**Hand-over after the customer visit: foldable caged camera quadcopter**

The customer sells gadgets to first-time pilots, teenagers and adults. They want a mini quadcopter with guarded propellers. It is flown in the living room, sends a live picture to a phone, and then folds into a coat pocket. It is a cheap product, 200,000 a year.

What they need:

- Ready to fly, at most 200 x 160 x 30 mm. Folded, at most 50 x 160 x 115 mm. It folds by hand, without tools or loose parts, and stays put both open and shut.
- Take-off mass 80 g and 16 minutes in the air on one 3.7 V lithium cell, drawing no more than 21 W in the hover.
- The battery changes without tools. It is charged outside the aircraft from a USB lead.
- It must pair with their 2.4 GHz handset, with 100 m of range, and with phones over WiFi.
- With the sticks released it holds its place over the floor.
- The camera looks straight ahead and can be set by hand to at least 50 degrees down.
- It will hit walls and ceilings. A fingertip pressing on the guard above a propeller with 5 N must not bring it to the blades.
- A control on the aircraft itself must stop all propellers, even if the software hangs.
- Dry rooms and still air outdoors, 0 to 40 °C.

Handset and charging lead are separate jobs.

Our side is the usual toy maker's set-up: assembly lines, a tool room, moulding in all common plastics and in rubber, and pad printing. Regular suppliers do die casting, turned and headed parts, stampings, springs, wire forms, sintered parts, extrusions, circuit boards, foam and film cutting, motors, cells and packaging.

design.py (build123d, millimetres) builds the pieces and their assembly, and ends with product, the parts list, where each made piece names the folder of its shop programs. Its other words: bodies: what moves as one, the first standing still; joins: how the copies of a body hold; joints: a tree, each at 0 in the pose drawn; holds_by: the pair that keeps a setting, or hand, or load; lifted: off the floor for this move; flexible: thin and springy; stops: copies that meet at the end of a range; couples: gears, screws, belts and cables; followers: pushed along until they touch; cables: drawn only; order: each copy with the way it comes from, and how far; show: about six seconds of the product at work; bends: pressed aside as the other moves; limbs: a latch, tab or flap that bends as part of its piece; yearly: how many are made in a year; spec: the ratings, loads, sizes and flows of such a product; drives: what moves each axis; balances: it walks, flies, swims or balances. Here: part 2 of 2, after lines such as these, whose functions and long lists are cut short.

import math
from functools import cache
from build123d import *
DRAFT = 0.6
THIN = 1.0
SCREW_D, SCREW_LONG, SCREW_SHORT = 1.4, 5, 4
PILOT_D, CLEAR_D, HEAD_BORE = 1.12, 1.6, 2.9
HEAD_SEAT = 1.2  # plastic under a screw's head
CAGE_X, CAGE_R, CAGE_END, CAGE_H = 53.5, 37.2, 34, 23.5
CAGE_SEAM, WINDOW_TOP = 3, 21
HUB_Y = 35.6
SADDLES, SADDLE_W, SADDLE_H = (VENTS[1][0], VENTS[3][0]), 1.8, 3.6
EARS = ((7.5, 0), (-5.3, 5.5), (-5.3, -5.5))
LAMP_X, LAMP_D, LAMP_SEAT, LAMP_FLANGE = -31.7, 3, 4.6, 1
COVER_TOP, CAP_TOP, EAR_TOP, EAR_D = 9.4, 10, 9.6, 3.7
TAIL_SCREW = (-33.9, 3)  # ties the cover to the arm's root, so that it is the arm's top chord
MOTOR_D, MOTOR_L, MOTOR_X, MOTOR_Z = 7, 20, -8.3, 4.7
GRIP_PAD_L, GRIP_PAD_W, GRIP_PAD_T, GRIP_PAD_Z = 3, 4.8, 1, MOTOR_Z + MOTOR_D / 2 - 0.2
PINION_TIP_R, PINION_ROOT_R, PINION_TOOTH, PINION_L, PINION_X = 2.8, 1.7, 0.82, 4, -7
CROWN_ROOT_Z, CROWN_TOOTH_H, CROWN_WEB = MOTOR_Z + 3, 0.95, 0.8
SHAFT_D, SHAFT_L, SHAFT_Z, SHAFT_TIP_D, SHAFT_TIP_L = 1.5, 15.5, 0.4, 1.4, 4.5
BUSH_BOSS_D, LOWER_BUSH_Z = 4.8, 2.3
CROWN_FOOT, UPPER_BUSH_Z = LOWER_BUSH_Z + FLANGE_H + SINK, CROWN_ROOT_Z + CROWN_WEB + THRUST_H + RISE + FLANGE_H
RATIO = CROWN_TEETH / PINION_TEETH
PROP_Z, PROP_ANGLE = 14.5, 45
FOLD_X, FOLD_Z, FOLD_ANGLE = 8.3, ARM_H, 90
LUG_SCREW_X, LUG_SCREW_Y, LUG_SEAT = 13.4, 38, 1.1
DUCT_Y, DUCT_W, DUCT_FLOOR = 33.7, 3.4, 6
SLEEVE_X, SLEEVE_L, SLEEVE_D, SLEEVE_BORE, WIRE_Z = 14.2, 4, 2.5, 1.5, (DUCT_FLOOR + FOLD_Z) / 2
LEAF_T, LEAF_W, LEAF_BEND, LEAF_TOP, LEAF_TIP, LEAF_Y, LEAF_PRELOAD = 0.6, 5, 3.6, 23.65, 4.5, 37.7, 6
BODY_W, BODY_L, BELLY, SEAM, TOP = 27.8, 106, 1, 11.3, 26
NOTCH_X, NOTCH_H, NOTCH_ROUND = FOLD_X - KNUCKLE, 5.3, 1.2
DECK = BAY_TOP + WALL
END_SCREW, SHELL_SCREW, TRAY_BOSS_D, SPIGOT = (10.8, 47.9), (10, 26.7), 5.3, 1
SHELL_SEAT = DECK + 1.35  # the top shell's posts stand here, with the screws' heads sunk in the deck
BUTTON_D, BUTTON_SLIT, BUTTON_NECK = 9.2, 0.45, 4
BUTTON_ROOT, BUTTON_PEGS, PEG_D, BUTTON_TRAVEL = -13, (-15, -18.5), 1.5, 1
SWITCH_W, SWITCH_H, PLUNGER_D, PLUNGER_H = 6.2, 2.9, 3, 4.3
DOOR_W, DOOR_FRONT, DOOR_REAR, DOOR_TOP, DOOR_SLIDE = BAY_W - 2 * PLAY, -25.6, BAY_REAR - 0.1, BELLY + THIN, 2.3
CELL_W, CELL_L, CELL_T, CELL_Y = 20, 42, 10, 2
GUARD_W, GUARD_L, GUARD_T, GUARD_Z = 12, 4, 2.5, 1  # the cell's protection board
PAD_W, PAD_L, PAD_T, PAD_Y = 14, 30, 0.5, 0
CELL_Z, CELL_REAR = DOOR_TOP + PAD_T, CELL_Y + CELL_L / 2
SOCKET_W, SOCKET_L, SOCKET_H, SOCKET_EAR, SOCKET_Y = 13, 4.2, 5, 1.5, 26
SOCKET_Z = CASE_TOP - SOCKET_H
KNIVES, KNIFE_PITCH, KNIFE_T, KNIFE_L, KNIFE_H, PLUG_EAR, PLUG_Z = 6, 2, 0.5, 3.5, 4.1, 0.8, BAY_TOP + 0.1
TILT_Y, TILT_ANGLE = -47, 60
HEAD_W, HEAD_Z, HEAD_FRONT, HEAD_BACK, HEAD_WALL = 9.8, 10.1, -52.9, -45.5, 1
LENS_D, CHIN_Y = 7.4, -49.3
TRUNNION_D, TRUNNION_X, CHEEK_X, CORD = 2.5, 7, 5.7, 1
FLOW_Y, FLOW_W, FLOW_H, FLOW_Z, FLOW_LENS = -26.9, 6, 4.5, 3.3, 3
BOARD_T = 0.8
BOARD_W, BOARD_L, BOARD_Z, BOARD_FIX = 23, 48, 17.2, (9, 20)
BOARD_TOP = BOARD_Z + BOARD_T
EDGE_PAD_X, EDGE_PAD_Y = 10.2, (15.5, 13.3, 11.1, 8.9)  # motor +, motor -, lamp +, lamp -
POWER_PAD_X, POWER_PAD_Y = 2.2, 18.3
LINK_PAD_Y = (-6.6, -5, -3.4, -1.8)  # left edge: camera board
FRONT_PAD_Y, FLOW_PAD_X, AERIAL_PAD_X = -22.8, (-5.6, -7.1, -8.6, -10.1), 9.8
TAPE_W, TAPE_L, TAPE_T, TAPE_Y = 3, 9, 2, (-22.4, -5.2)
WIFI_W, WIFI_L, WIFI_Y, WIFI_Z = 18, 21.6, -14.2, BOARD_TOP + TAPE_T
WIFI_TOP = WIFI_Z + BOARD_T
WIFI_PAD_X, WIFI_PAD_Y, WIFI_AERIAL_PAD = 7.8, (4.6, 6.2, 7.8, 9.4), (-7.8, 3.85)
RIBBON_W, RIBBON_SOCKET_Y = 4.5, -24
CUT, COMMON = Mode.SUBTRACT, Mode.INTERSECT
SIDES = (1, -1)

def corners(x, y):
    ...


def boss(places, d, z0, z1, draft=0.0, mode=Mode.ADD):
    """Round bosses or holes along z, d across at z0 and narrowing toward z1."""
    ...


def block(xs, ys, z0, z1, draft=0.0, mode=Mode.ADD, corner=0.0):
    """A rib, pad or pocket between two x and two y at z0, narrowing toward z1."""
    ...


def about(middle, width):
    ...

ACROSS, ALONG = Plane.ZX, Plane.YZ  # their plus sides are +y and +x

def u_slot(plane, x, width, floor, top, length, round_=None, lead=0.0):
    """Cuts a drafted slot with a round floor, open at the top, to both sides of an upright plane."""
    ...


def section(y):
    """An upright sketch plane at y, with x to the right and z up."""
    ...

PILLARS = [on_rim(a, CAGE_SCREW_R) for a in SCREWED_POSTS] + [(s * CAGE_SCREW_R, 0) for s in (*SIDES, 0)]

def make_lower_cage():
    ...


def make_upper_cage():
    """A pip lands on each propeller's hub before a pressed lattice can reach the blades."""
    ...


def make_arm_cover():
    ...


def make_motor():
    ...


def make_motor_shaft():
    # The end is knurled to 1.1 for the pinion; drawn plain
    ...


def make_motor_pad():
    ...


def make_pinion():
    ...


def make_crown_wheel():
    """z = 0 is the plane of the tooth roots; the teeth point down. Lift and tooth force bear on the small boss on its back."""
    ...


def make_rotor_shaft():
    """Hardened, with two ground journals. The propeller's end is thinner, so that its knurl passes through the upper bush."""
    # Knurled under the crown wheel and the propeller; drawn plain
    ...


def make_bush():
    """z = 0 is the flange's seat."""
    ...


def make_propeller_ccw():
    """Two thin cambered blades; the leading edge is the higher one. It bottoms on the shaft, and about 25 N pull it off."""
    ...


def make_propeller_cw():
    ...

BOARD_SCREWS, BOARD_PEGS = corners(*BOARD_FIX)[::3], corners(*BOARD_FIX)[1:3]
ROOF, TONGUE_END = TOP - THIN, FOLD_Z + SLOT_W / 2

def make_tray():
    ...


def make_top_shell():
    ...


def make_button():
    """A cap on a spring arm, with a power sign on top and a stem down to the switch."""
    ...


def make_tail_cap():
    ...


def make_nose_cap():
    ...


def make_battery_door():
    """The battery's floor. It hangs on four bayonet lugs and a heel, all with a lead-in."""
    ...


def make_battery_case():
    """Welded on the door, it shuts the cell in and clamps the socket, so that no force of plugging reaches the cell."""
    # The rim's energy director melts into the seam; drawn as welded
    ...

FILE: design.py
@cache
def make_detent_spring():
    """A U whose legs press on the left and right knuckles with 10 N; z = 0 is its back. A wing leaves its flat at about 55 mN m, five times its weight."""
    outer = LEAF_BEND + LEAF_T
    with BuildPart() as spring:
        with BuildSketch(Plane.XZ):
            RectangleRounded(2 * NOTCH_X, 4 * LEAF_TOP, outer, align=(Align.CENTER, Align.MAX))
            with Locations((0, -LEAF_T)):
                RectangleRounded(2 * (NOTCH_X - LEAF_T), 4 * LEAF_TOP, LEAF_BEND, align=(Align.CENTER, Align.MAX), mode=CUT)
            Rectangle(BODY_W, LEAF_TOP - LEAF_TIP, align=(Align.CENTER, Align.MAX), mode=COMMON)
        extrude(amount=LEAF_W / 2, both=True)
    return spring.part


# ---------------------------------------------------------------- camera head: z is the way it looks, from the tilt axis

HEAD_DROP, HEAD_REACH, HEAD_TAIL = HEAD_Z - SEAM, TILT_Y - HEAD_FRONT, TILT_Y - HEAD_BACK
HEAD_ROOM = HEAD_W - 2 * HEAD_WALL


@cache
def make_camera_housing():
    with BuildPart() as housing:
        block(about(0, HEAD_W), about(HEAD_DROP, HEAD_W), 0, HEAD_REACH, DRAFT)
        block(about(0, HEAD_W), about(HEAD_DROP, HEAD_W), 0, HEAD_TAIL)
        with BuildSketch(ALONG):
            Circle(TRUNNION_D / 2)
        extrude(amount=TRUNNION_X, both=True)
        chamfer(housing.edges().group_by(Axis.X)[0] + housing.edges().group_by(Axis.X)[-1], 0.2)
        block(about(0, HEAD_ROOM), about(HEAD_DROP, HEAD_ROOM), HEAD_TAIL, HEAD_REACH - THIN, DRAFT, CUT)
        boss([(0, HEAD_DROP)], LENS_D, 0, HEAD_REACH, mode=CUT)
    return housing.part


@cache
def make_camera_back():
    with BuildPart() as back:
        block(about(0, HEAD_W), about(HEAD_DROP, HEAD_W), HEAD_TAIL, HEAD_TAIL - THIN)
        block(about(0, HEAD_ROOM - 0.1), about(HEAD_DROP, HEAD_ROOM - 0.1), HEAD_TAIL, HEAD_TAIL + 0.8)
        block((-RIBBON_W / 2 - 0.25, HEAD_W), about(0, THIN), HEAD_TAIL - THIN, 0, mode=CUT)  # open at the side, to slip over the ribbon's neck
    return back.part


@cache
def make_nose_camera():
    with BuildPart() as module:
        block(about(0, HEAD_ROOM - 0.3), about(HEAD_DROP, HEAD_ROOM - 0.3), 0.5, HEAD_REACH - THIN)
        boss([(0, HEAD_DROP)], LENS_D - 0.1, HEAD_REACH - THIN, HEAD_REACH - 0.1)
        with Locations((0, HEAD_DROP, HEAD_REACH - 0.1)):
            CounterSinkHole(1.4, LENS_D / 2 - 0.6, 1.2, 140)
        with Locations((0, HEAD_DROP, HEAD_REACH - 2.2)):
            Sphere(2, rotation=(90, 0, 0))
    return module.part


@cache
def make_o_ring():
    with BuildPart() as ring:
        Torus((TRUNNION_D + CORD) / 2, CORD / 2)
    return ring.part


# ---------------------------------------------------------------- electrics

@cache
def make_flight_board():
    with BuildPart() as board:
        block(about(0, BOARD_W), about(0, BOARD_L), 0, BOARD_T, corner=1)
        boss(corners(*BOARD_FIX), CLEAR_D, 0, BOARD_T, mode=CUT)
    return board.part


@cache
def make_camera_board():
    with BuildPart() as board:
        block(about(0, WIFI_W), about(0, WIFI_L), 0, BOARD_T, corner=1)
    return board.part


@cache
def make_foam_tape():
    with BuildPart() as tape:
        block(about(0, TAPE_L), about(0, TAPE_W), 0, TAPE_T, corner=0.5)
    return tape.part


@cache
def make_cell_pad():
    with BuildPart() as pad:
        block(about(0, PAD_W), about(0, PAD_L), 0, PAD_T, corner=1)
    return pad.part


@cache
def make_cell():
    """The pouch at its largest size, and its taped protection board."""
    with BuildPart() as cell:
        block(about(0, CELL_W), about(0, CELL_L), 0, CELL_T)
        fillet(cell.edges(), 1)
        block(about(0, GUARD_W), (CELL_L / 2, CELL_L / 2 + GUARD_L), GUARD_Z, GUARD_Z + GUARD_T)
    return cell.part


KNIFE_X = [(k - (KNIVES - 1) / 2) * KNIFE_PITCH for k in range(KNIVES)]


@cache
def make_battery_socket():
    """Its slots are open above and behind: the blades enter as the battery goes in, and are wiped as it slides home."""
    # The sprung jaws in the slots are left out
    with BuildPart() as socket:
        block(about(0, SOCKET_W), about(0, SOCKET_L), 0, SOCKET_H)
        block(about(0, SOCKET_W + 2 * SOCKET_EAR), (0.5 - SOCKET_L / 2, SOCKET_L / 2), 0, SOCKET_H - THIN)
        for x in KNIFE_X:
            u_slot(section(SOCKET_L / 2), x, KNIFE_T + 0.1, PLUG_Z - KNIFE_H - 0.3 - SOCKET_Z, SOCKET_H, 2 * KNIFE_L + 0.6, 0.1, 0.3)
    return socket.part


@cache
def make_battery_plug():
    """Three blades for each pole; z = 0 is their root."""
    with BuildPart() as plug:
        for x in KNIFE_X:
            block(about(x, KNIFE_T), (SOCKET_L / 2 - KNIFE_L, SOCKET_L / 2), -KNIFE_H, 0)
        chamfer(plug.edges().group_by(Axis.Z)[0].filter_by(Axis.Y), 0.15)
        block(about(0, SOCKET_W), about(0, SOCKET_L), 0, SHELL_SEAT - PLUG_Z)
        block(about(0, SOCKET_W + 2 * PLUG_EAR), about(0, SOCKET_L), DECK - PLUG_Z, SHELL_SEAT - PLUG_Z)
    return plug.part


@cache
def make_switch():
    with BuildPart() as switch:
        block(about(0, SWITCH_W), about(0, SWITCH_W), 0, SWITCH_H, corner=0.3)
        boss([(0, 0)], PLUNGER_D + 0.1, 1.8 - BUTTON_TRAVEL, SWITCH_H, mode=CUT)
    return switch.part


@cache
def make_switch_plunger():
    with BuildPart() as plunger:
        boss([(0, 0)], PLUNGER_D, 1.8, PLUNGER_H)
    return plunger.part


@cache
def make_flow_camera():
    with BuildPart() as module:
        block(about(0, FLOW_W), about(0, FLOW_W), 0, FLOW_H)
        boss([(0, 0)], FLOW_LENS, 0, -1)
    return module.part


@cache
def make_lamp():
    """A T-1 lamp with cropped leads, its flange's seat on z = 0."""
    with BuildPart() as lamp:
        boss([(0, 0)], LAMP_D, 0, -4.2)
        fillet(lamp.edges().group_by(Axis.Z)[0], 1.4)
        boss([(0, 0)], LAMP_D + 0.8, 0, LAMP_FLANGE)
    return lamp.part


@cache
def make_wire_sleeve():
    """Slid over a corner's four wires and squeezed by a fifth between the lug and its lid, it takes their pull."""
    with BuildPart() as sleeve:
        with BuildSketch(ALONG):
            Circle(SLEEVE_D / 2)
            Circle(SLEEVE_BORE / 2, mode=CUT)
        extrude(amount=SLEEVE_L / 2, both=True)
    return sleeve.part


@cache
def make_screw(length):
    """A pan-head tapping screw with a cross recess."""
    with BuildPart() as screw:
        boss([(0, 0)], 2.7, 0, 1.15)
        fillet(screw.edges().group_by(Axis.Z)[-1], 0.5)
        boss([(0, 0)], SCREW_D, 0, 1.1 - length)
        boss([(0, 0)], SCREW_D, 1.1 - length, -length, 26)
        for across, along in ((1.5, 0.35), (0.35, 1.5)):
            block(about(0, across), about(0, along), 0.55, 1.15, mode=CUT)
    return screw.part


# ---------------------------------------------------------------- places

FLIP = Rot(180, 0, 0)
WINGS = {"left": Pos(CAGE_X, 0, 0), "right": Rot(0, 0, 180) * Pos(CAGE_X, 0, 0)}
ROTORS = {"front left": (1, -1), "rear left": (1, 1), "front right": (-1, -1), "rear right": (-1, 1)}
HUBS = [Pos(i * CAGE_X, j * HUB_Y, 0) * Rot(0, 0, 90 - 90 * i) for i, j in ROTORS.values()]
MOTOR_PLACE = Pos(MOTOR_X, 0, MOTOR_Z) * Rot(0, 90, 0)
HEAD_PLACE = Pos(0, TILT_Y, SEAM) * Rot(90, 0, 0)
PROP_PLACE = Pos(0, 0, PROP_Z) * Rot(0, 0, PROP_ANGLE)
CAGE_SCREWS = [(x, s * y, CAGE_SEAM - HEAD_SEAT) for x, y in PILLARS for s in (SIDES if y else (1,))]
LUG_SCREWS = [(LUG_SCREW_X - CAGE_X, s * LUG_SCREW_Y, FOLD_Z - LUG_SEAT) for s in SIDES]

if __name__ == "__main__":
    long_screw, short_screw = make_screw(SCREW_LONG), make_screw(SCREW_SHORT)
    assembly = Compound(children=[
        Pos(0, 0, 0) * make_tray(),  # Tray-1
        Pos(0, 0, 0) * make_top_shell(),  # Top shell-1
        Pos(0, 0, 0) * make_button(),  # Button-1
        Pos(0, 0, 0) * make_nose_cap(),  # Nose cap-1
        Pos(0, 0, 0) * make_tail_cap(),  # Tail cap-1
        Pos(0, 0, 0) * make_battery_door(),  # Battery door-1
        Pos(0, 0, 0) * make_battery_case(),  # Battery case-1
        *[Pos(0, -s * LEAF_Y, LEAF_TOP) * make_detent_spring() for s in SIDES],  # Detent spring
        *[Pos(x, y, SEAM - SPIGOT - HEAD_SEAT) * FLIP * long_screw for x, y in corners(*END_SCREW)],  # Body screw
        *[Pos(x, y, SHELL_SEAT - HEAD_SEAT) * FLIP * long_screw for x, y in corners(*SHELL_SCREW)],  # Body screw
        HEAD_PLACE * make_camera_housing(),  # Camera housing-1
        HEAD_PLACE * make_camera_back(),  # Camera back-1
        HEAD_PLACE * make_nose_camera(),  # Nose camera-1
        *[Pos(s * (HEAD_W / 2 + CHEEK_X) / 2, TILT_Y, SEAM) * Rot(0, 90, 0) * make_o_ring() for s in SIDES],  # O-ring
        Pos(0, FLOW_Y, FLOW_Z) * make_flow_camera(),  # Flow camera-1
        Pos(0, 0, BOARD_Z) * make_flight_board(),  # Flight board-1
        *[Pos(x, y, BOARD_TOP) * short_screw for x, y in BOARD_SCREWS],  # Board screw
        Pos(0, 0, BOARD_TOP) * make_switch(),  # Switch-1
        Pos(0, 0, BOARD_TOP) * make_switch_plunger(),  # Switch plunger-1
        *[Pos(0, y, BOARD_TOP) * make_foam_tape() for y in TAPE_Y],  # Foam tape
        Pos(0, WIFI_Y, WIFI_Z) * make_camera_board(),  # Camera board-1
        Pos(0, CELL_Y, CELL_Z) * make_cell(),  # Cell-1
        Pos(0, PAD_Y, CELL_Z - PAD_T) * make_cell_pad(),  # Cell pad-1
        Pos(0, SOCKET_Y, SOCKET_Z) * make_battery_socket(),  # Battery socket-1
        Pos(0, SOCKET_Y, PLUG_Z) * make_battery_plug(),  # Battery plug-1
        *[wing * make_lower_cage() for wing in WINGS.values()],  # Lower cage
        *[wing * make_upper_cage() for wing in WINGS.values()],  # Upper cage
        *[wing * Pos(*at) * FLIP * long_screw for wing in WINGS.values() for at in CAGE_SCREWS],  # Cage screw
        *[wing * Pos(*at) * FLIP * short_screw for wing in WINGS.values() for at in LUG_SCREWS],  # Lug screw
        *[Pos(i * SLEEVE_X, j * DUCT_Y, WIRE_Z) * make_wire_sleeve() for i, j in ROTORS.values()],  # Wire sleeve
        *[hub * make_arm_cover() for hub in HUBS],  # Arm cover
        *[hub * Pos(x, y, EAR_TOP) * long_screw for hub in HUBS for x, y in EARS],  # Cover screw
        *[Pos(i * (CAGE_X + TAIL_SCREW[0]), j * (HUB_Y + TAIL_SCREW[1]), COVER_TOP) * long_screw for i, j in ROTORS.values()],  # Tail screw
        *[hub * Pos(SADDLES[1], 0, GRIP_PAD_Z) * make_motor_pad() for hub in HUBS],  # Motor pad
        *[hub * Pos(LAMP_X, 0, LAMP_SEAT) * make_lamp() for hub in HUBS],  # Lamp
        *[hub * MOTOR_PLACE * make_motor() for hub in HUBS],  # Motor
        *[hub * MOTOR_PLACE * make_motor_shaft() for hub in HUBS],  # Motor shaft
        *[hub * MOTOR_PLACE * Pos(0, 0, PINION_X - MOTOR_X) * make_pinion() for hub in HUBS],  # Pinion
        *[hub * Pos(0, 0, CROWN_ROOT_Z) * make_crown_wheel() for hub in HUBS],  # Crown wheel
        *[hub * Pos(0, 0, SHAFT_Z) * make_rotor_shaft() for hub in HUBS],  # Rotor shaft
        *[hub * Pos(0, 0, LOWER_BUSH_Z) * make_bush() for hub in HUBS],  # Bush
        *[hub * Pos(0, 0, UPPER_BUSH_Z) * FLIP * make_bush() for hub in HUBS],  # Bush
        *[hub * PROP_PLACE * make_propeller_cw() for hub in HUBS[::3]],  # Propeller CW
        *[hub * PROP_PLACE * make_propeller_ccw() for hub in HUBS[1:3]],  # Propeller CCW
    ])


# ---------------------------------------------------------------- product

GREY, BLACK = "#45474d plastic", "#2c2d32 plastic"
MOTOR = "coreless brushed motor 7 x 20, 3.7 V, 17000 rpm/V, 0.45 ohm, knurled shaft end"
SWITCH = "tactile switch 6.2 x 6.2 x 4.3 SMD, soft actuator, 3 N, 1.0 travel"
BUTTON_SWING = round(math.degrees(BUTTON_TRAVEL / (1 - BUTTON_ROOT)), 1)
UP, DOWN = [0, 0, 1], [0, 0, -1]
# A motor bears 1.8 A for good and then gives 0.97 mN m; at the controller's limit of 3.5 A it gives 1.9 mN m. The gears pass 87% of it.
# Hovering takes 1.7 A at 17,400 rpm of the rotors. At full throttle, with 45 milliohms in cell, plug and leads, they lift 123 g inside
# their cages from a cell at 3.7 V (2.2 A), and 142 g from a full one (2.5 A, the motors at 40,600 rpm), before the close lower lattice takes its share.
GEARS_PASS = 0.87
ROTOR_TORQUE, ROTOR_PEAK, ROTOR_SPEED = 0.00097 * RATIO * GEARS_PASS, 0.0019 * RATIO * GEARS_PASS, 40600 / RATIO * 6


def copies(name, *numbers):
    return [f"{name}-{n}" for n in numbers]


def moulded(name, material="ABS", finish=GREY):
    return {name: {"folder": name.lower().replace(" ", "_"), "material": material, "finish": finish}}


def propeller(n):
    return {1: "Propeller CW-1", 2: "Propeller CCW-1", 3: "Propeller CCW-2", 4: "Propeller CW-2"}[n]


def cover_screws(n):
    return copies("Cover screw", *range(3 * n - 2, 3 * n + 1)) + [f"Tail screw-{n}"]


def wing_screws(w):
    return copies("Cage screw", *range(7 * w - 6, 7 * w + 1)) + copies("Lug screw", 2 * w - 1, 2 * w)


def wing_copies(w):
    return [f"Lower cage-{w}", f"Upper cage-{w}", *wing_screws(w),
            *[c for n in (2 * w - 1, 2 * w) for c in (f"Arm cover-{n}", f"Motor-{n}", f"Lamp-{n}", f"Wire sleeve-{n}", f"Motor pad-{n}",
                                                         *copies("Bush", n, n + 4), *cover_screws(n))]]


def put(names, way=UP, travel=30):
    return {"put": [names] if isinstance(names, str) else names, "from": way, "travel": travel}


def wing_steps(w):
    steps = [{"put": [f"Lower cage-{w}"]}]
    for n in (2 * w - 1, 2 * w):
        steps += [
            put([f"Bush-{n}", f"Lamp-{n}", f"Wire sleeve-{n}"]),
            {"group": f"motor {n}", "steps": [{"put": [f"Motor-{n}", f"Motor shaft-{n}"]}, put(f"Pinion-{n}", [3 - 2 * w, 0, 0], 10)]},
            put(f"@motor {n}"), put(f"Motor pad-{n}"),
            {"group": f"spindle {n}", "steps": [{"put": [f"Crown wheel-{n}"]}, put(f"Rotor shaft-{n}", DOWN)]},
            put(f"@spindle {n}"),
            {"group": f"cover {n}", "steps": [{"put": [f"Arm cover-{n}"]}, put(f"Bush-{n + 4}", DOWN, 10)]},
            put(f"@cover {n}"), put(cover_screws(n)), put(propeller(n))]
    return steps + [put(f"Upper cage-{w}"), put(wing_screws(w), DOWN)]


def wire(d, colour, *points):
    return {"d": d, "finish": colour + " plastic", "through": [list(p) for p in points]}


def corner_wires(name, i, j):
    """A motor pair and a lamp pair: along the arm, through the lug, past the fold's axis and over to the board's edge."""
    wing, inward, back = name.split()[1] + " wing", [-i, 0, 0], [0, -j, 0]
    colours = ("red", "blue") if i * j < 0 else ("white", "black")
    wires = []
    for k, (colour, pad_y) in enumerate(zip((*colours, "yellow", "green"), EDGE_PAD_Y)):
        lamp, second = divmod(k, 2)
        apart = 2 * second - 1
        y, z, rise_x = j * (DUCT_Y + 0.35 * apart * (1 - lamp)), WIRE_Z + 0.5 * apart * lamp, 3.5 + 0.5 * apart * lamp
        if lamp:
            start = [(wing, [i * (CAGE_X + LAMP_X + 1.2 - 2.4 * second), j * (HUB_Y - 0.8), LAMP_SEAT + LAMP_FLANGE], [-i, 0, 1.5])]
        else:
            start = [(wing, [i * (CAGE_X + MOTOR_X - MOTOR_L), y, z], inward)]
        over = 23.3 + 0.35 * apart * (1 - lamp)
        wires.append(wire(0.5 if lamp else 0.7, colour, *start,
                          (wing, [i * (CAGE_X - CAGE_R), y, z], inward), (wing, [i * (FOLD_X + 0.5), y, z], inward),
                          ("body", [i * rise_x, y, 13.5], UP), ("body", [i * (rise_x + 0.8), j * 27.5, over], back),
                          ("body", [i * (EDGE_PAD_X - 0.4), j * (pad_y + 3), over], back), ("body", [i * EDGE_PAD_X, j * pad_y, BOARD_TOP], DOWN)))
    return wires


def arch(d, colour, start, end):
    """A short lead that rises from one pad in a half circle and drops onto another."""
    span, top = Vector(end[0] - start[0], end[1] - start[1]), max(start[2], end[2]) + 0.5
    middle, up = Vector(*start[:2], top) + span / 2, Vector(0, 0, span.length)
    turns = [(math.cos(math.radians(a)), math.sin(math.radians(a))) for a in range(0, 181, 45)]
    bow = [("body", [round(v, 2) for v in middle + (up * s - span * c) / 2], [round(v, 2) for v in span * s + up * c]) for c, s in turns]
    return wire(d, colour, ("body", list(start), UP), *bow, ("body", list(end), DOWN))


def battery_lead(s, colour):
    """From the plug's tails over to the flight board."""
    x, bend = s * POWER_PAD_X, 4.6
    y, rise = POWER_PAD_Y + 2 * bend, BOARD_TOP + 0.2
    return wire(1.5, colour, ("body", [x, y, SHELL_SEAT], UP), ("body", [x, y, rise], UP), ("body", [x, y - bend, rise + bend], [0, -1, 0]),
                ("body", [x, POWER_PAD_Y, rise], DOWN), ("body", [x, POWER_PAD_Y, BOARD_TOP], DOWN))


def cell_strap(s, colour):
    """An insulated copper strap, 4 x 0.2, from the protection board to the socket; its loop takes up the pouch's length."""
    x, low = s * 2 * KNIFE_PITCH, CELL_Z + GUARD_Z + GUARD_T
    return wire(0.2, colour, ("body", [x, CELL_REAR + 1.5, low], UP), ("body", [x, CELL_REAR + 3.6, (low + SOCKET_Z) / 2], UP),
                ("body", [x, CELL_REAR + 1.5, SOCKET_Z], UP))


def flow_wire(k, colour, pad_x):
    """Up from the flow camera's well, and down into the flight board's front edge."""
    x, high, bend = -0.6 * (k - 1.5), BOARD_TOP + 1.4, 1.4
    return wire(0.4, colour, ("body", [x, FLOW_Y, FLOW_Z + FLOW_H], UP), ("body", [x, FLOW_Y, high - 2], UP),
                ("body", [x - 2, FLOW_Y + 0.6, high], [-1, 0.5, 0]), ("body", [pad_x + 1.6, FRONT_PAD_Y - 2.2, high], [-1, 0.2, 0]),
                ("body", [pad_x, FRONT_PAD_Y, high - bend], DOWN))


# Rails and leads
# VBAT, 3.0 to 4.2 V, 10.5 A at full throttle, 14.5 A with all motors at their limit: cell (18 A) with its protection board, two straps,
#   socket and plug (21 A), two 20 AWG leads, planes of the flight board. The battery is charged through its socket, by a USB lead
#   with the charger in it; like the handset, that lead is left out.
#   Each motor hangs between VBAT and its own MOSFET, rated for a 3 V gate, with a 2 A flyback diode and a 10 milliohm shunt, on a 28 AWG pair.
#   The controller reads each shunt in every pulse, holds the mean current to 3.5 A, and stops all four when one stays there for 0.2 s.
# VSW, 0.5 A: VBAT behind the power latch, which the button sets and the controller holds.
# BOOST, 3.66 V or more, 0.3 A, from VSW by a step-up converter that works down to 2 V: the two regulators, and four lamps on a pair each,
#   behind one blink switch. It reaches the camera board on four wires (supply and a serial pair).
# 3.0 V, 0.05 A, on the flight board: controller, inertial sensor, barometer, receiver, and the flow camera on four wires (supply and I2C).
# 3.3 V, 0.21 A, on the camera board: the WiFi chip, 0.55 W, and by its ribbon the nose camera, 0.13 W.
# Stop: the button pulls the controller's reset pin, whatever its program does. The gates' pull-downs turn all four motors off at once,
#   and the latch drops when the button is let go. The handset's stop key and the watchdog drop the gates too.
# As in other toys of this kind, motor, lamp and sensor leads are soldered in, by colour; all go in from above, before the camera board covers any.
SIGNAL_COLOURS = ("red", "black", "yellow", "white")
CABLES = [
    *[w for name, (i, j) in ROTORS.items() for w in corner_wires(name, i, j)],
    *[lead(s, colour) for lead in (cell_strap, battery_lead) for s, colour in zip(SIDES, ("red", "black"))],
    *[arch(0.4, colour, (WIFI_PAD_X, WIFI_Y + a, WIFI_TOP), (EDGE_PAD_X, b, BOARD_TOP)) for colour, a, b in zip(SIGNAL_COLOURS, WIFI_PAD_Y, LINK_PAD_Y)],
    *[flow_wire(k, *lead) for k, lead in enumerate(zip(SIGNAL_COLOURS, FLOW_PAD_X))],
    # The nose camera's ribbon has 18 tracks at 0.2 in its neck, which widens to a 9.5 tail just before the socket; drawn round
    wire(0.2, "orange", ("camera", [0, HEAD_BACK + THIN, SEAM], [0, 1, 0]), ("body", [0, -LEAF_Y, 16.5], [0, 1, 0]),
         ("body", [0, -31, 18.5], [0, 1, 0.6]), ("body", [0, RIBBON_SOCKET_Y - 2, WIFI_TOP + 0.6], [0, 1, 0]),
         ("body", [0, RIBBON_SOCKET_Y, WIFI_TOP + 0.6], [0, 1, 0])),
    # Quarter-wave aerials of the receiver and the WiFi chip
    wire(0.4, "grey", ("body", [AERIAL_PAD_X, FRONT_PAD_Y, BOARD_TOP], UP), ("body", [BOARD_W / 2 + 0.6, FRONT_PAD_Y + 4, WIFI_TOP + 1], [0, 1, 0]),
         ("body", [BOARD_W / 2 + 0.6, FRONT_PAD_Y + 29, WIFI_TOP + 1], [0, 1, 0])),
    wire(0.4, "grey", ("body", [WIFI_AERIAL_PAD[0], WIFI_Y + WIFI_AERIAL_PAD[1], WIFI_TOP], UP),
         ("body", [WIFI_AERIAL_PAD[0], WIFI_Y + WIFI_AERIAL_PAD[1] + 3.4, ROOF - 0.8], [0, 1, 0]),
         ("body", [WIFI_AERIAL_PAD[0], WIFI_Y + WIFI_AERIAL_PAD[1] + 29, ROOF - 0.6], [0, 1, 0])),
]

product = {
    "name": "Foldable caged camera quadcopter",
    "yearly": 200000,
    "pieces": {
        **moulded("Tray"), **moulded("Top shell"), **moulded("Nose cap"), **moulded("Tail cap"), **moulded("Battery door"),
        **moulded("Battery case"), **moulded("Button"), **moulded("Camera housing"), **moulded("Camera back"),
        **moulded("Lower cage", "PP", BLACK), **moulded("Upper cage", "PP", BLACK), **moulded("Arm cover", "PP", BLACK),
        **moulded("Propeller CW", "PP", "#4fb0ee plastic"), **moulded("Propeller CCW", "PP", "#4fb0ee plastic"),
        **moulded("Pinion", "acetal (POM)", "white plastic"), **moulded("Crown wheel", "PA6", "white plastic"),
        "Rotor shaft": {"folder": "rotor_shaft", "material": "stainless steel 420", "finish": "stainless steel"},
        "Bush": {"bought": "oil-filled flanged bush 1.5 x 3 x 2.4", "material": "sintered bronze", "finish": "bronze", "grams": 0.09},
        "Detent spring": {"folder": "detent_spring", "material": "stainless spring steel 301", "finish": "stainless steel", "flexible": True},
        "Flight board": {"folder": "flight_board", "material": "FR4", "finish": "green plastic"},
        "Camera board": {"folder": "camera_board", "material": "FR4", "finish": "blue plastic"},
        "Foam tape": {"folder": "foam_tape", "material": "foam", "finish": "white foam"},
        "Cell pad": {"folder": "cell_pad", "material": "foam", "finish": "black foam"},
        "Motor pad": {"folder": "motor_pad", "material": "rubber NBR", "finish": "black rubber"},
        "Motor": {"bought": MOTOR, "material": "steel", "finish": "nickel", "grams": 3.1},
        "Motor shaft": {"bought": MOTOR, "material": "steel", "finish": "steel", "grams": 0.15},
        "Lamp": {"bought": "LED 3 mm T-1, 3 V 5 mA, leads cropped", "material": "epoxy", "finish": "clear", "grams": 0.08},
        "Nose camera": {"bought": f"JPEG camera module 720p, 7.5 x 7.5, 3.3 V, 18-way ribbon with a {RIBBON_W} neck and a 9.5 tail at 0.5 pitch",
                        "material": "plastic", "finish": "black glass", "grams": 0.4},
        "Flow camera": {"bought": "optical flow camera module, 6 x 6, 3 V, I2C, with four leads", "material": "plastic", "finish": "black plastic", "grams": 0.25},
        "Cell": {"bought": "LiPo pouch cell 102042, 3.7 V 750 mAh 25C, with protection board and thermistor", "material": "aluminium",
                 "finish": "aluminium", "grams": 16.6},
        "Battery plug": {"bought": "blade battery plug, 6 ways at 2.0, 7 A each, top or side entry", "material": "PA6", "finish": "white plastic", "grams": 0.4},
        "Battery socket": {"bought": "blade battery socket, 6 ways at 2.0, 7 A each, top or side entry", "material": "PA6", "finish": "black plastic", "grams": 0.45},
        "Switch": {"bought": SWITCH, "material": "plastic", "finish": "steel", "grams": 0.2},
        "Switch plunger": {"bought": SWITCH, "material": "plastic", "finish": "black plastic", "grams": 0.04},
        "Wire sleeve": {"bought": "silicone sleeve 1.5 x 2.5, 4 long", "material": "silicone rubber", "finish": "black rubber", "grams": 0.01},
        "O-ring": {"bought": f"ORING {TRUNNION_D}x{CORD}", "material": "rubber NBR"},
        **{name: {"bought": f"TAPPING {SCREW_D}x{SCREW_LONG}", "finish": "blackened steel"} for name in ("Body screw", "Cage screw", "Cover screw", "Tail screw")},
        **{name: {"bought": f"TAPPING {SCREW_D}x{SCREW_SHORT}", "finish": "blackened steel"} for name in ("Lug screw", "Board screw")},
    },
    "bodies": {
        "body": ["Tray-1"],
        "left wing": wing_copies(1),
        "right wing": wing_copies(2),
        "camera": ["Camera housing-1", "Camera back-1", "Nose camera-1"],
        "plunger": ["Switch plunger-1"],
        **{f"{name} rotor": [f"Rotor shaft-{n}", f"Crown wheel-{n}", propeller(n)] for n, name in enumerate(ROTORS, 1)},
        **{f"{name} armature": [f"Motor shaft-{n}", f"Pinion-{n}"] for n, name in enumerate(ROTORS, 1)},
    },
    "joins": [
        # Bushes and lamps are also shut in by their flanges
        *[join for n in range(1, 5) for cage in [f"Lower cage-{(n + 1) // 2}"] for join in (
            [f"Bush-{n}", cage, "press"], [f"Bush-{n + 4}", f"Arm cover-{n}", "press"], [f"Lamp-{n}", cage, "press"],
            [f"Motor pad-{n}", f"Motor-{n}", "glue"], [f"Pinion-{n}", f"Motor shaft-{n}", "press"],
            [f"Crown wheel-{n}", f"Rotor shaft-{n}", "press"], [propeller(n), f"Rotor shaft-{n}", "press"])],
        ["Camera back-1", "Camera housing-1", "glue"], ["Nose camera-1", "Camera housing-1", "glue"],
        ["Flow camera-1", "Tray-1", "glue"],
        ["Button-1", "Top shell-1", "glue"], ["Switch-1", "Flight board-1", "solder"],
        ["Battery case-1", "Battery door-1", "weld"], ["Battery case-1", "Tray-1", "snap"],
        # The foam pieces and the motors' pads are self-adhesive
        ["Cell pad-1", "Battery door-1", "glue"], ["Cell pad-1", "Cell-1", "glue"],
        *[[tape, board, "glue"] for tape in copies("Foam tape", 1, 2) for board in ("Flight board-1", "Camera board-1")],
    ],
    "joints": [
        # Both springs hold each wing, and both O-rings the camera; one of each is named
        *[{"name": f"{side} fold", "type": "hinge", "on": "body", "moves": f"{side} wing", "at": [s * FOLD_X, 0, FOLD_Z], "axis": [0, s, 0],
           "range": [0, FOLD_ANGLE], "lifted": True, "holds_by": ["Detent spring-1", f"Lower cage-{w}"]}
          for w, side, s in ((1, "left", 1), (2, "right", -1))],
        *[{"name": f"{name} rotor", "type": "hinge", "on": name.split()[1] + " wing", "moves": f"{name} rotor",
           "at": [i * CAGE_X, j * HUB_Y, CROWN_ROOT_Z], "axis": UP} for name, (i, j) in ROTORS.items()],
        *[{"name": f"{name} motor", "type": "hinge", "on": name.split()[1] + " wing", "moves": f"{name} armature",
           "at": [i * (CAGE_X + MOTOR_X), j * HUB_Y, MOTOR_Z], "axis": [i, 0, 0]} for name, (i, j) in ROTORS.items()],
        {"name": "camera tilt", "type": "hinge", "on": "body", "moves": "camera", "at": [0, TILT_Y, SEAM], "axis": [1, 0, 0],
         "range": [0, TILT_ANGLE], "holds_by": ["O-ring-1", "Camera housing-1"]},
        {"name": "switch", "type": "slide", "on": "body", "moves": "plunger", "at": [0, 0, BOARD_TOP + PLUNGER_H], "axis": UP,
         "range": [-BUTTON_TRAVEL, 0]},
    ],
    "limbs": [{"name": "button", "of": "Button-1", "at": [0, BUTTON_ROOT, ROOF - 0.8], "axis": [-1, 0, 0],
               "box": [[-BUTTON_D, BUTTON_ROOT, BOARD_TOP], [BUTTON_D, BUTTON_D, TOP + 1]], "range": [0, BUTTON_SWING]}],
    "followers": [{"joint": "switch", "between": ["Switch plunger-1", "button"], "toward": 1}],
    "stops": [
        # An open wing's lugs bear on the end caps' rims as well as the top shell's
        *[stop for w, side in enumerate(WINGS, 1) for stop in (
            {"joint": f"{side} fold", "at": 0, "between": [f"Lower cage-{w}", "Top shell-1"]},
            {"joint": f"{side} fold", "at": FOLD_ANGLE, "between": [f"Lower cage-{w}", "Tray-1"]})],
        {"joint": "camera tilt", "at": 0, "between": ["Camera housing-1", "Nose cap-1"]},
        {"joint": "camera tilt", "at": TILT_ANGLE, "between": ["Camera housing-1", "Tray-1"]},
    ],
    "bends": [[spring, cage] for spring in copies("Detent spring", 1, 2) for cage in copies("Lower cage", 1, 2)],
    "couples": [{"follows": f"{name} motor", "drive": f"{name} rotor", "ratio": RATIO, "between": [f"Pinion-{n}", f"Crown wheel-{n}"]}
                for n, name in enumerate(ROTORS, 1)],
    "drives": [{"joint": f"{name} rotor", "by": [f"Motor-{n}", f"Motor shaft-{n}"], "rated": round(ROTOR_TORQUE, 4), "peak": round(ROTOR_PEAK, 4),
                "speed": round(ROTOR_SPEED), "brake": False} for n, name in enumerate(ROTORS, 1)],
    "balances": True,
    "cables": CABLES,

    "order": [
        {"put": ["Tray-1"]},
        put(["Flow camera-1", "Battery plug-1"]),
        {"group": "flight board", "steps": [{"put": ["Flight board-1"]}, put(["Switch-1", "Switch plunger-1"])]},
        put("@flight board"), put(copies("Board screw", 1, 2)),
        *[step for w, side in enumerate(WINGS, 1) for step in ({"group": f"{side} wing", "steps": wing_steps(w)}, put(f"@{side} wing"))],
        put(copies("Foam tape", 1, 2)), put("Camera board-1"),
        {"group": "camera", "steps": [{"put": ["Camera housing-1"]}, put("Nose camera-1", [0, 1, 0], 15), put("Camera back-1", [0, 1, 0], 15),
                                      put("O-ring-1", [1, 0, 0], 10), put("O-ring-2", [-1, 0, 0], 10)]},
        put("@camera"),
        put(copies("Detent spring", 1, 2)), put(["Nose cap-1", "Tail cap-1"]),
        {"group": "lid", "steps": [{"put": ["Top shell-1"]}, put("Button-1", DOWN)]},
        put("@lid"), put(copies("Body screw", *range(1, 9)), DOWN),
        {"group": "battery", "steps": [{"put": ["Battery door-1"]}, put("Cell pad-1"), put("Cell-1"), put("Battery socket-1"), put("Battery case-1")]},
        {"put": ["@battery"], "path": [[0, -DOOR_SLIDE, 0], [0, 0, -18]]},
    ],
    "show": [
        {"move": {"left fold": FOLD_ANGLE, "right fold": FOLD_ANGLE}, "seconds": 1.2},
        {"move": {"left fold": 0, "right fold": 0}, "seconds": 1.2},
        {"move": {"button": BUTTON_SWING}, "seconds": 0.2},
        {"move": {"button": 0}, "light": True, "seconds": 0.2},
        {"move": {**{f"{name} rotor": 1080 * i * j for name, (i, j) in ROTORS.items()}, "camera tilt": 45}, "seconds": 1.8, "steady": True},
        {"move": {**{f"{name} rotor": 2160 * i * j for name, (i, j) in ROTORS.items()}, "camera tilt": 0}, "seconds": 1.8, "steady": True},
    ],
    "spec": {"size": [2 * (CAGE_X + CAGE_R), 2 * (CAGE_END + CAGE_R), TOP], "grams": 80, "volts": 3.7, "watts": 21, "run_hours": 0.27},
}
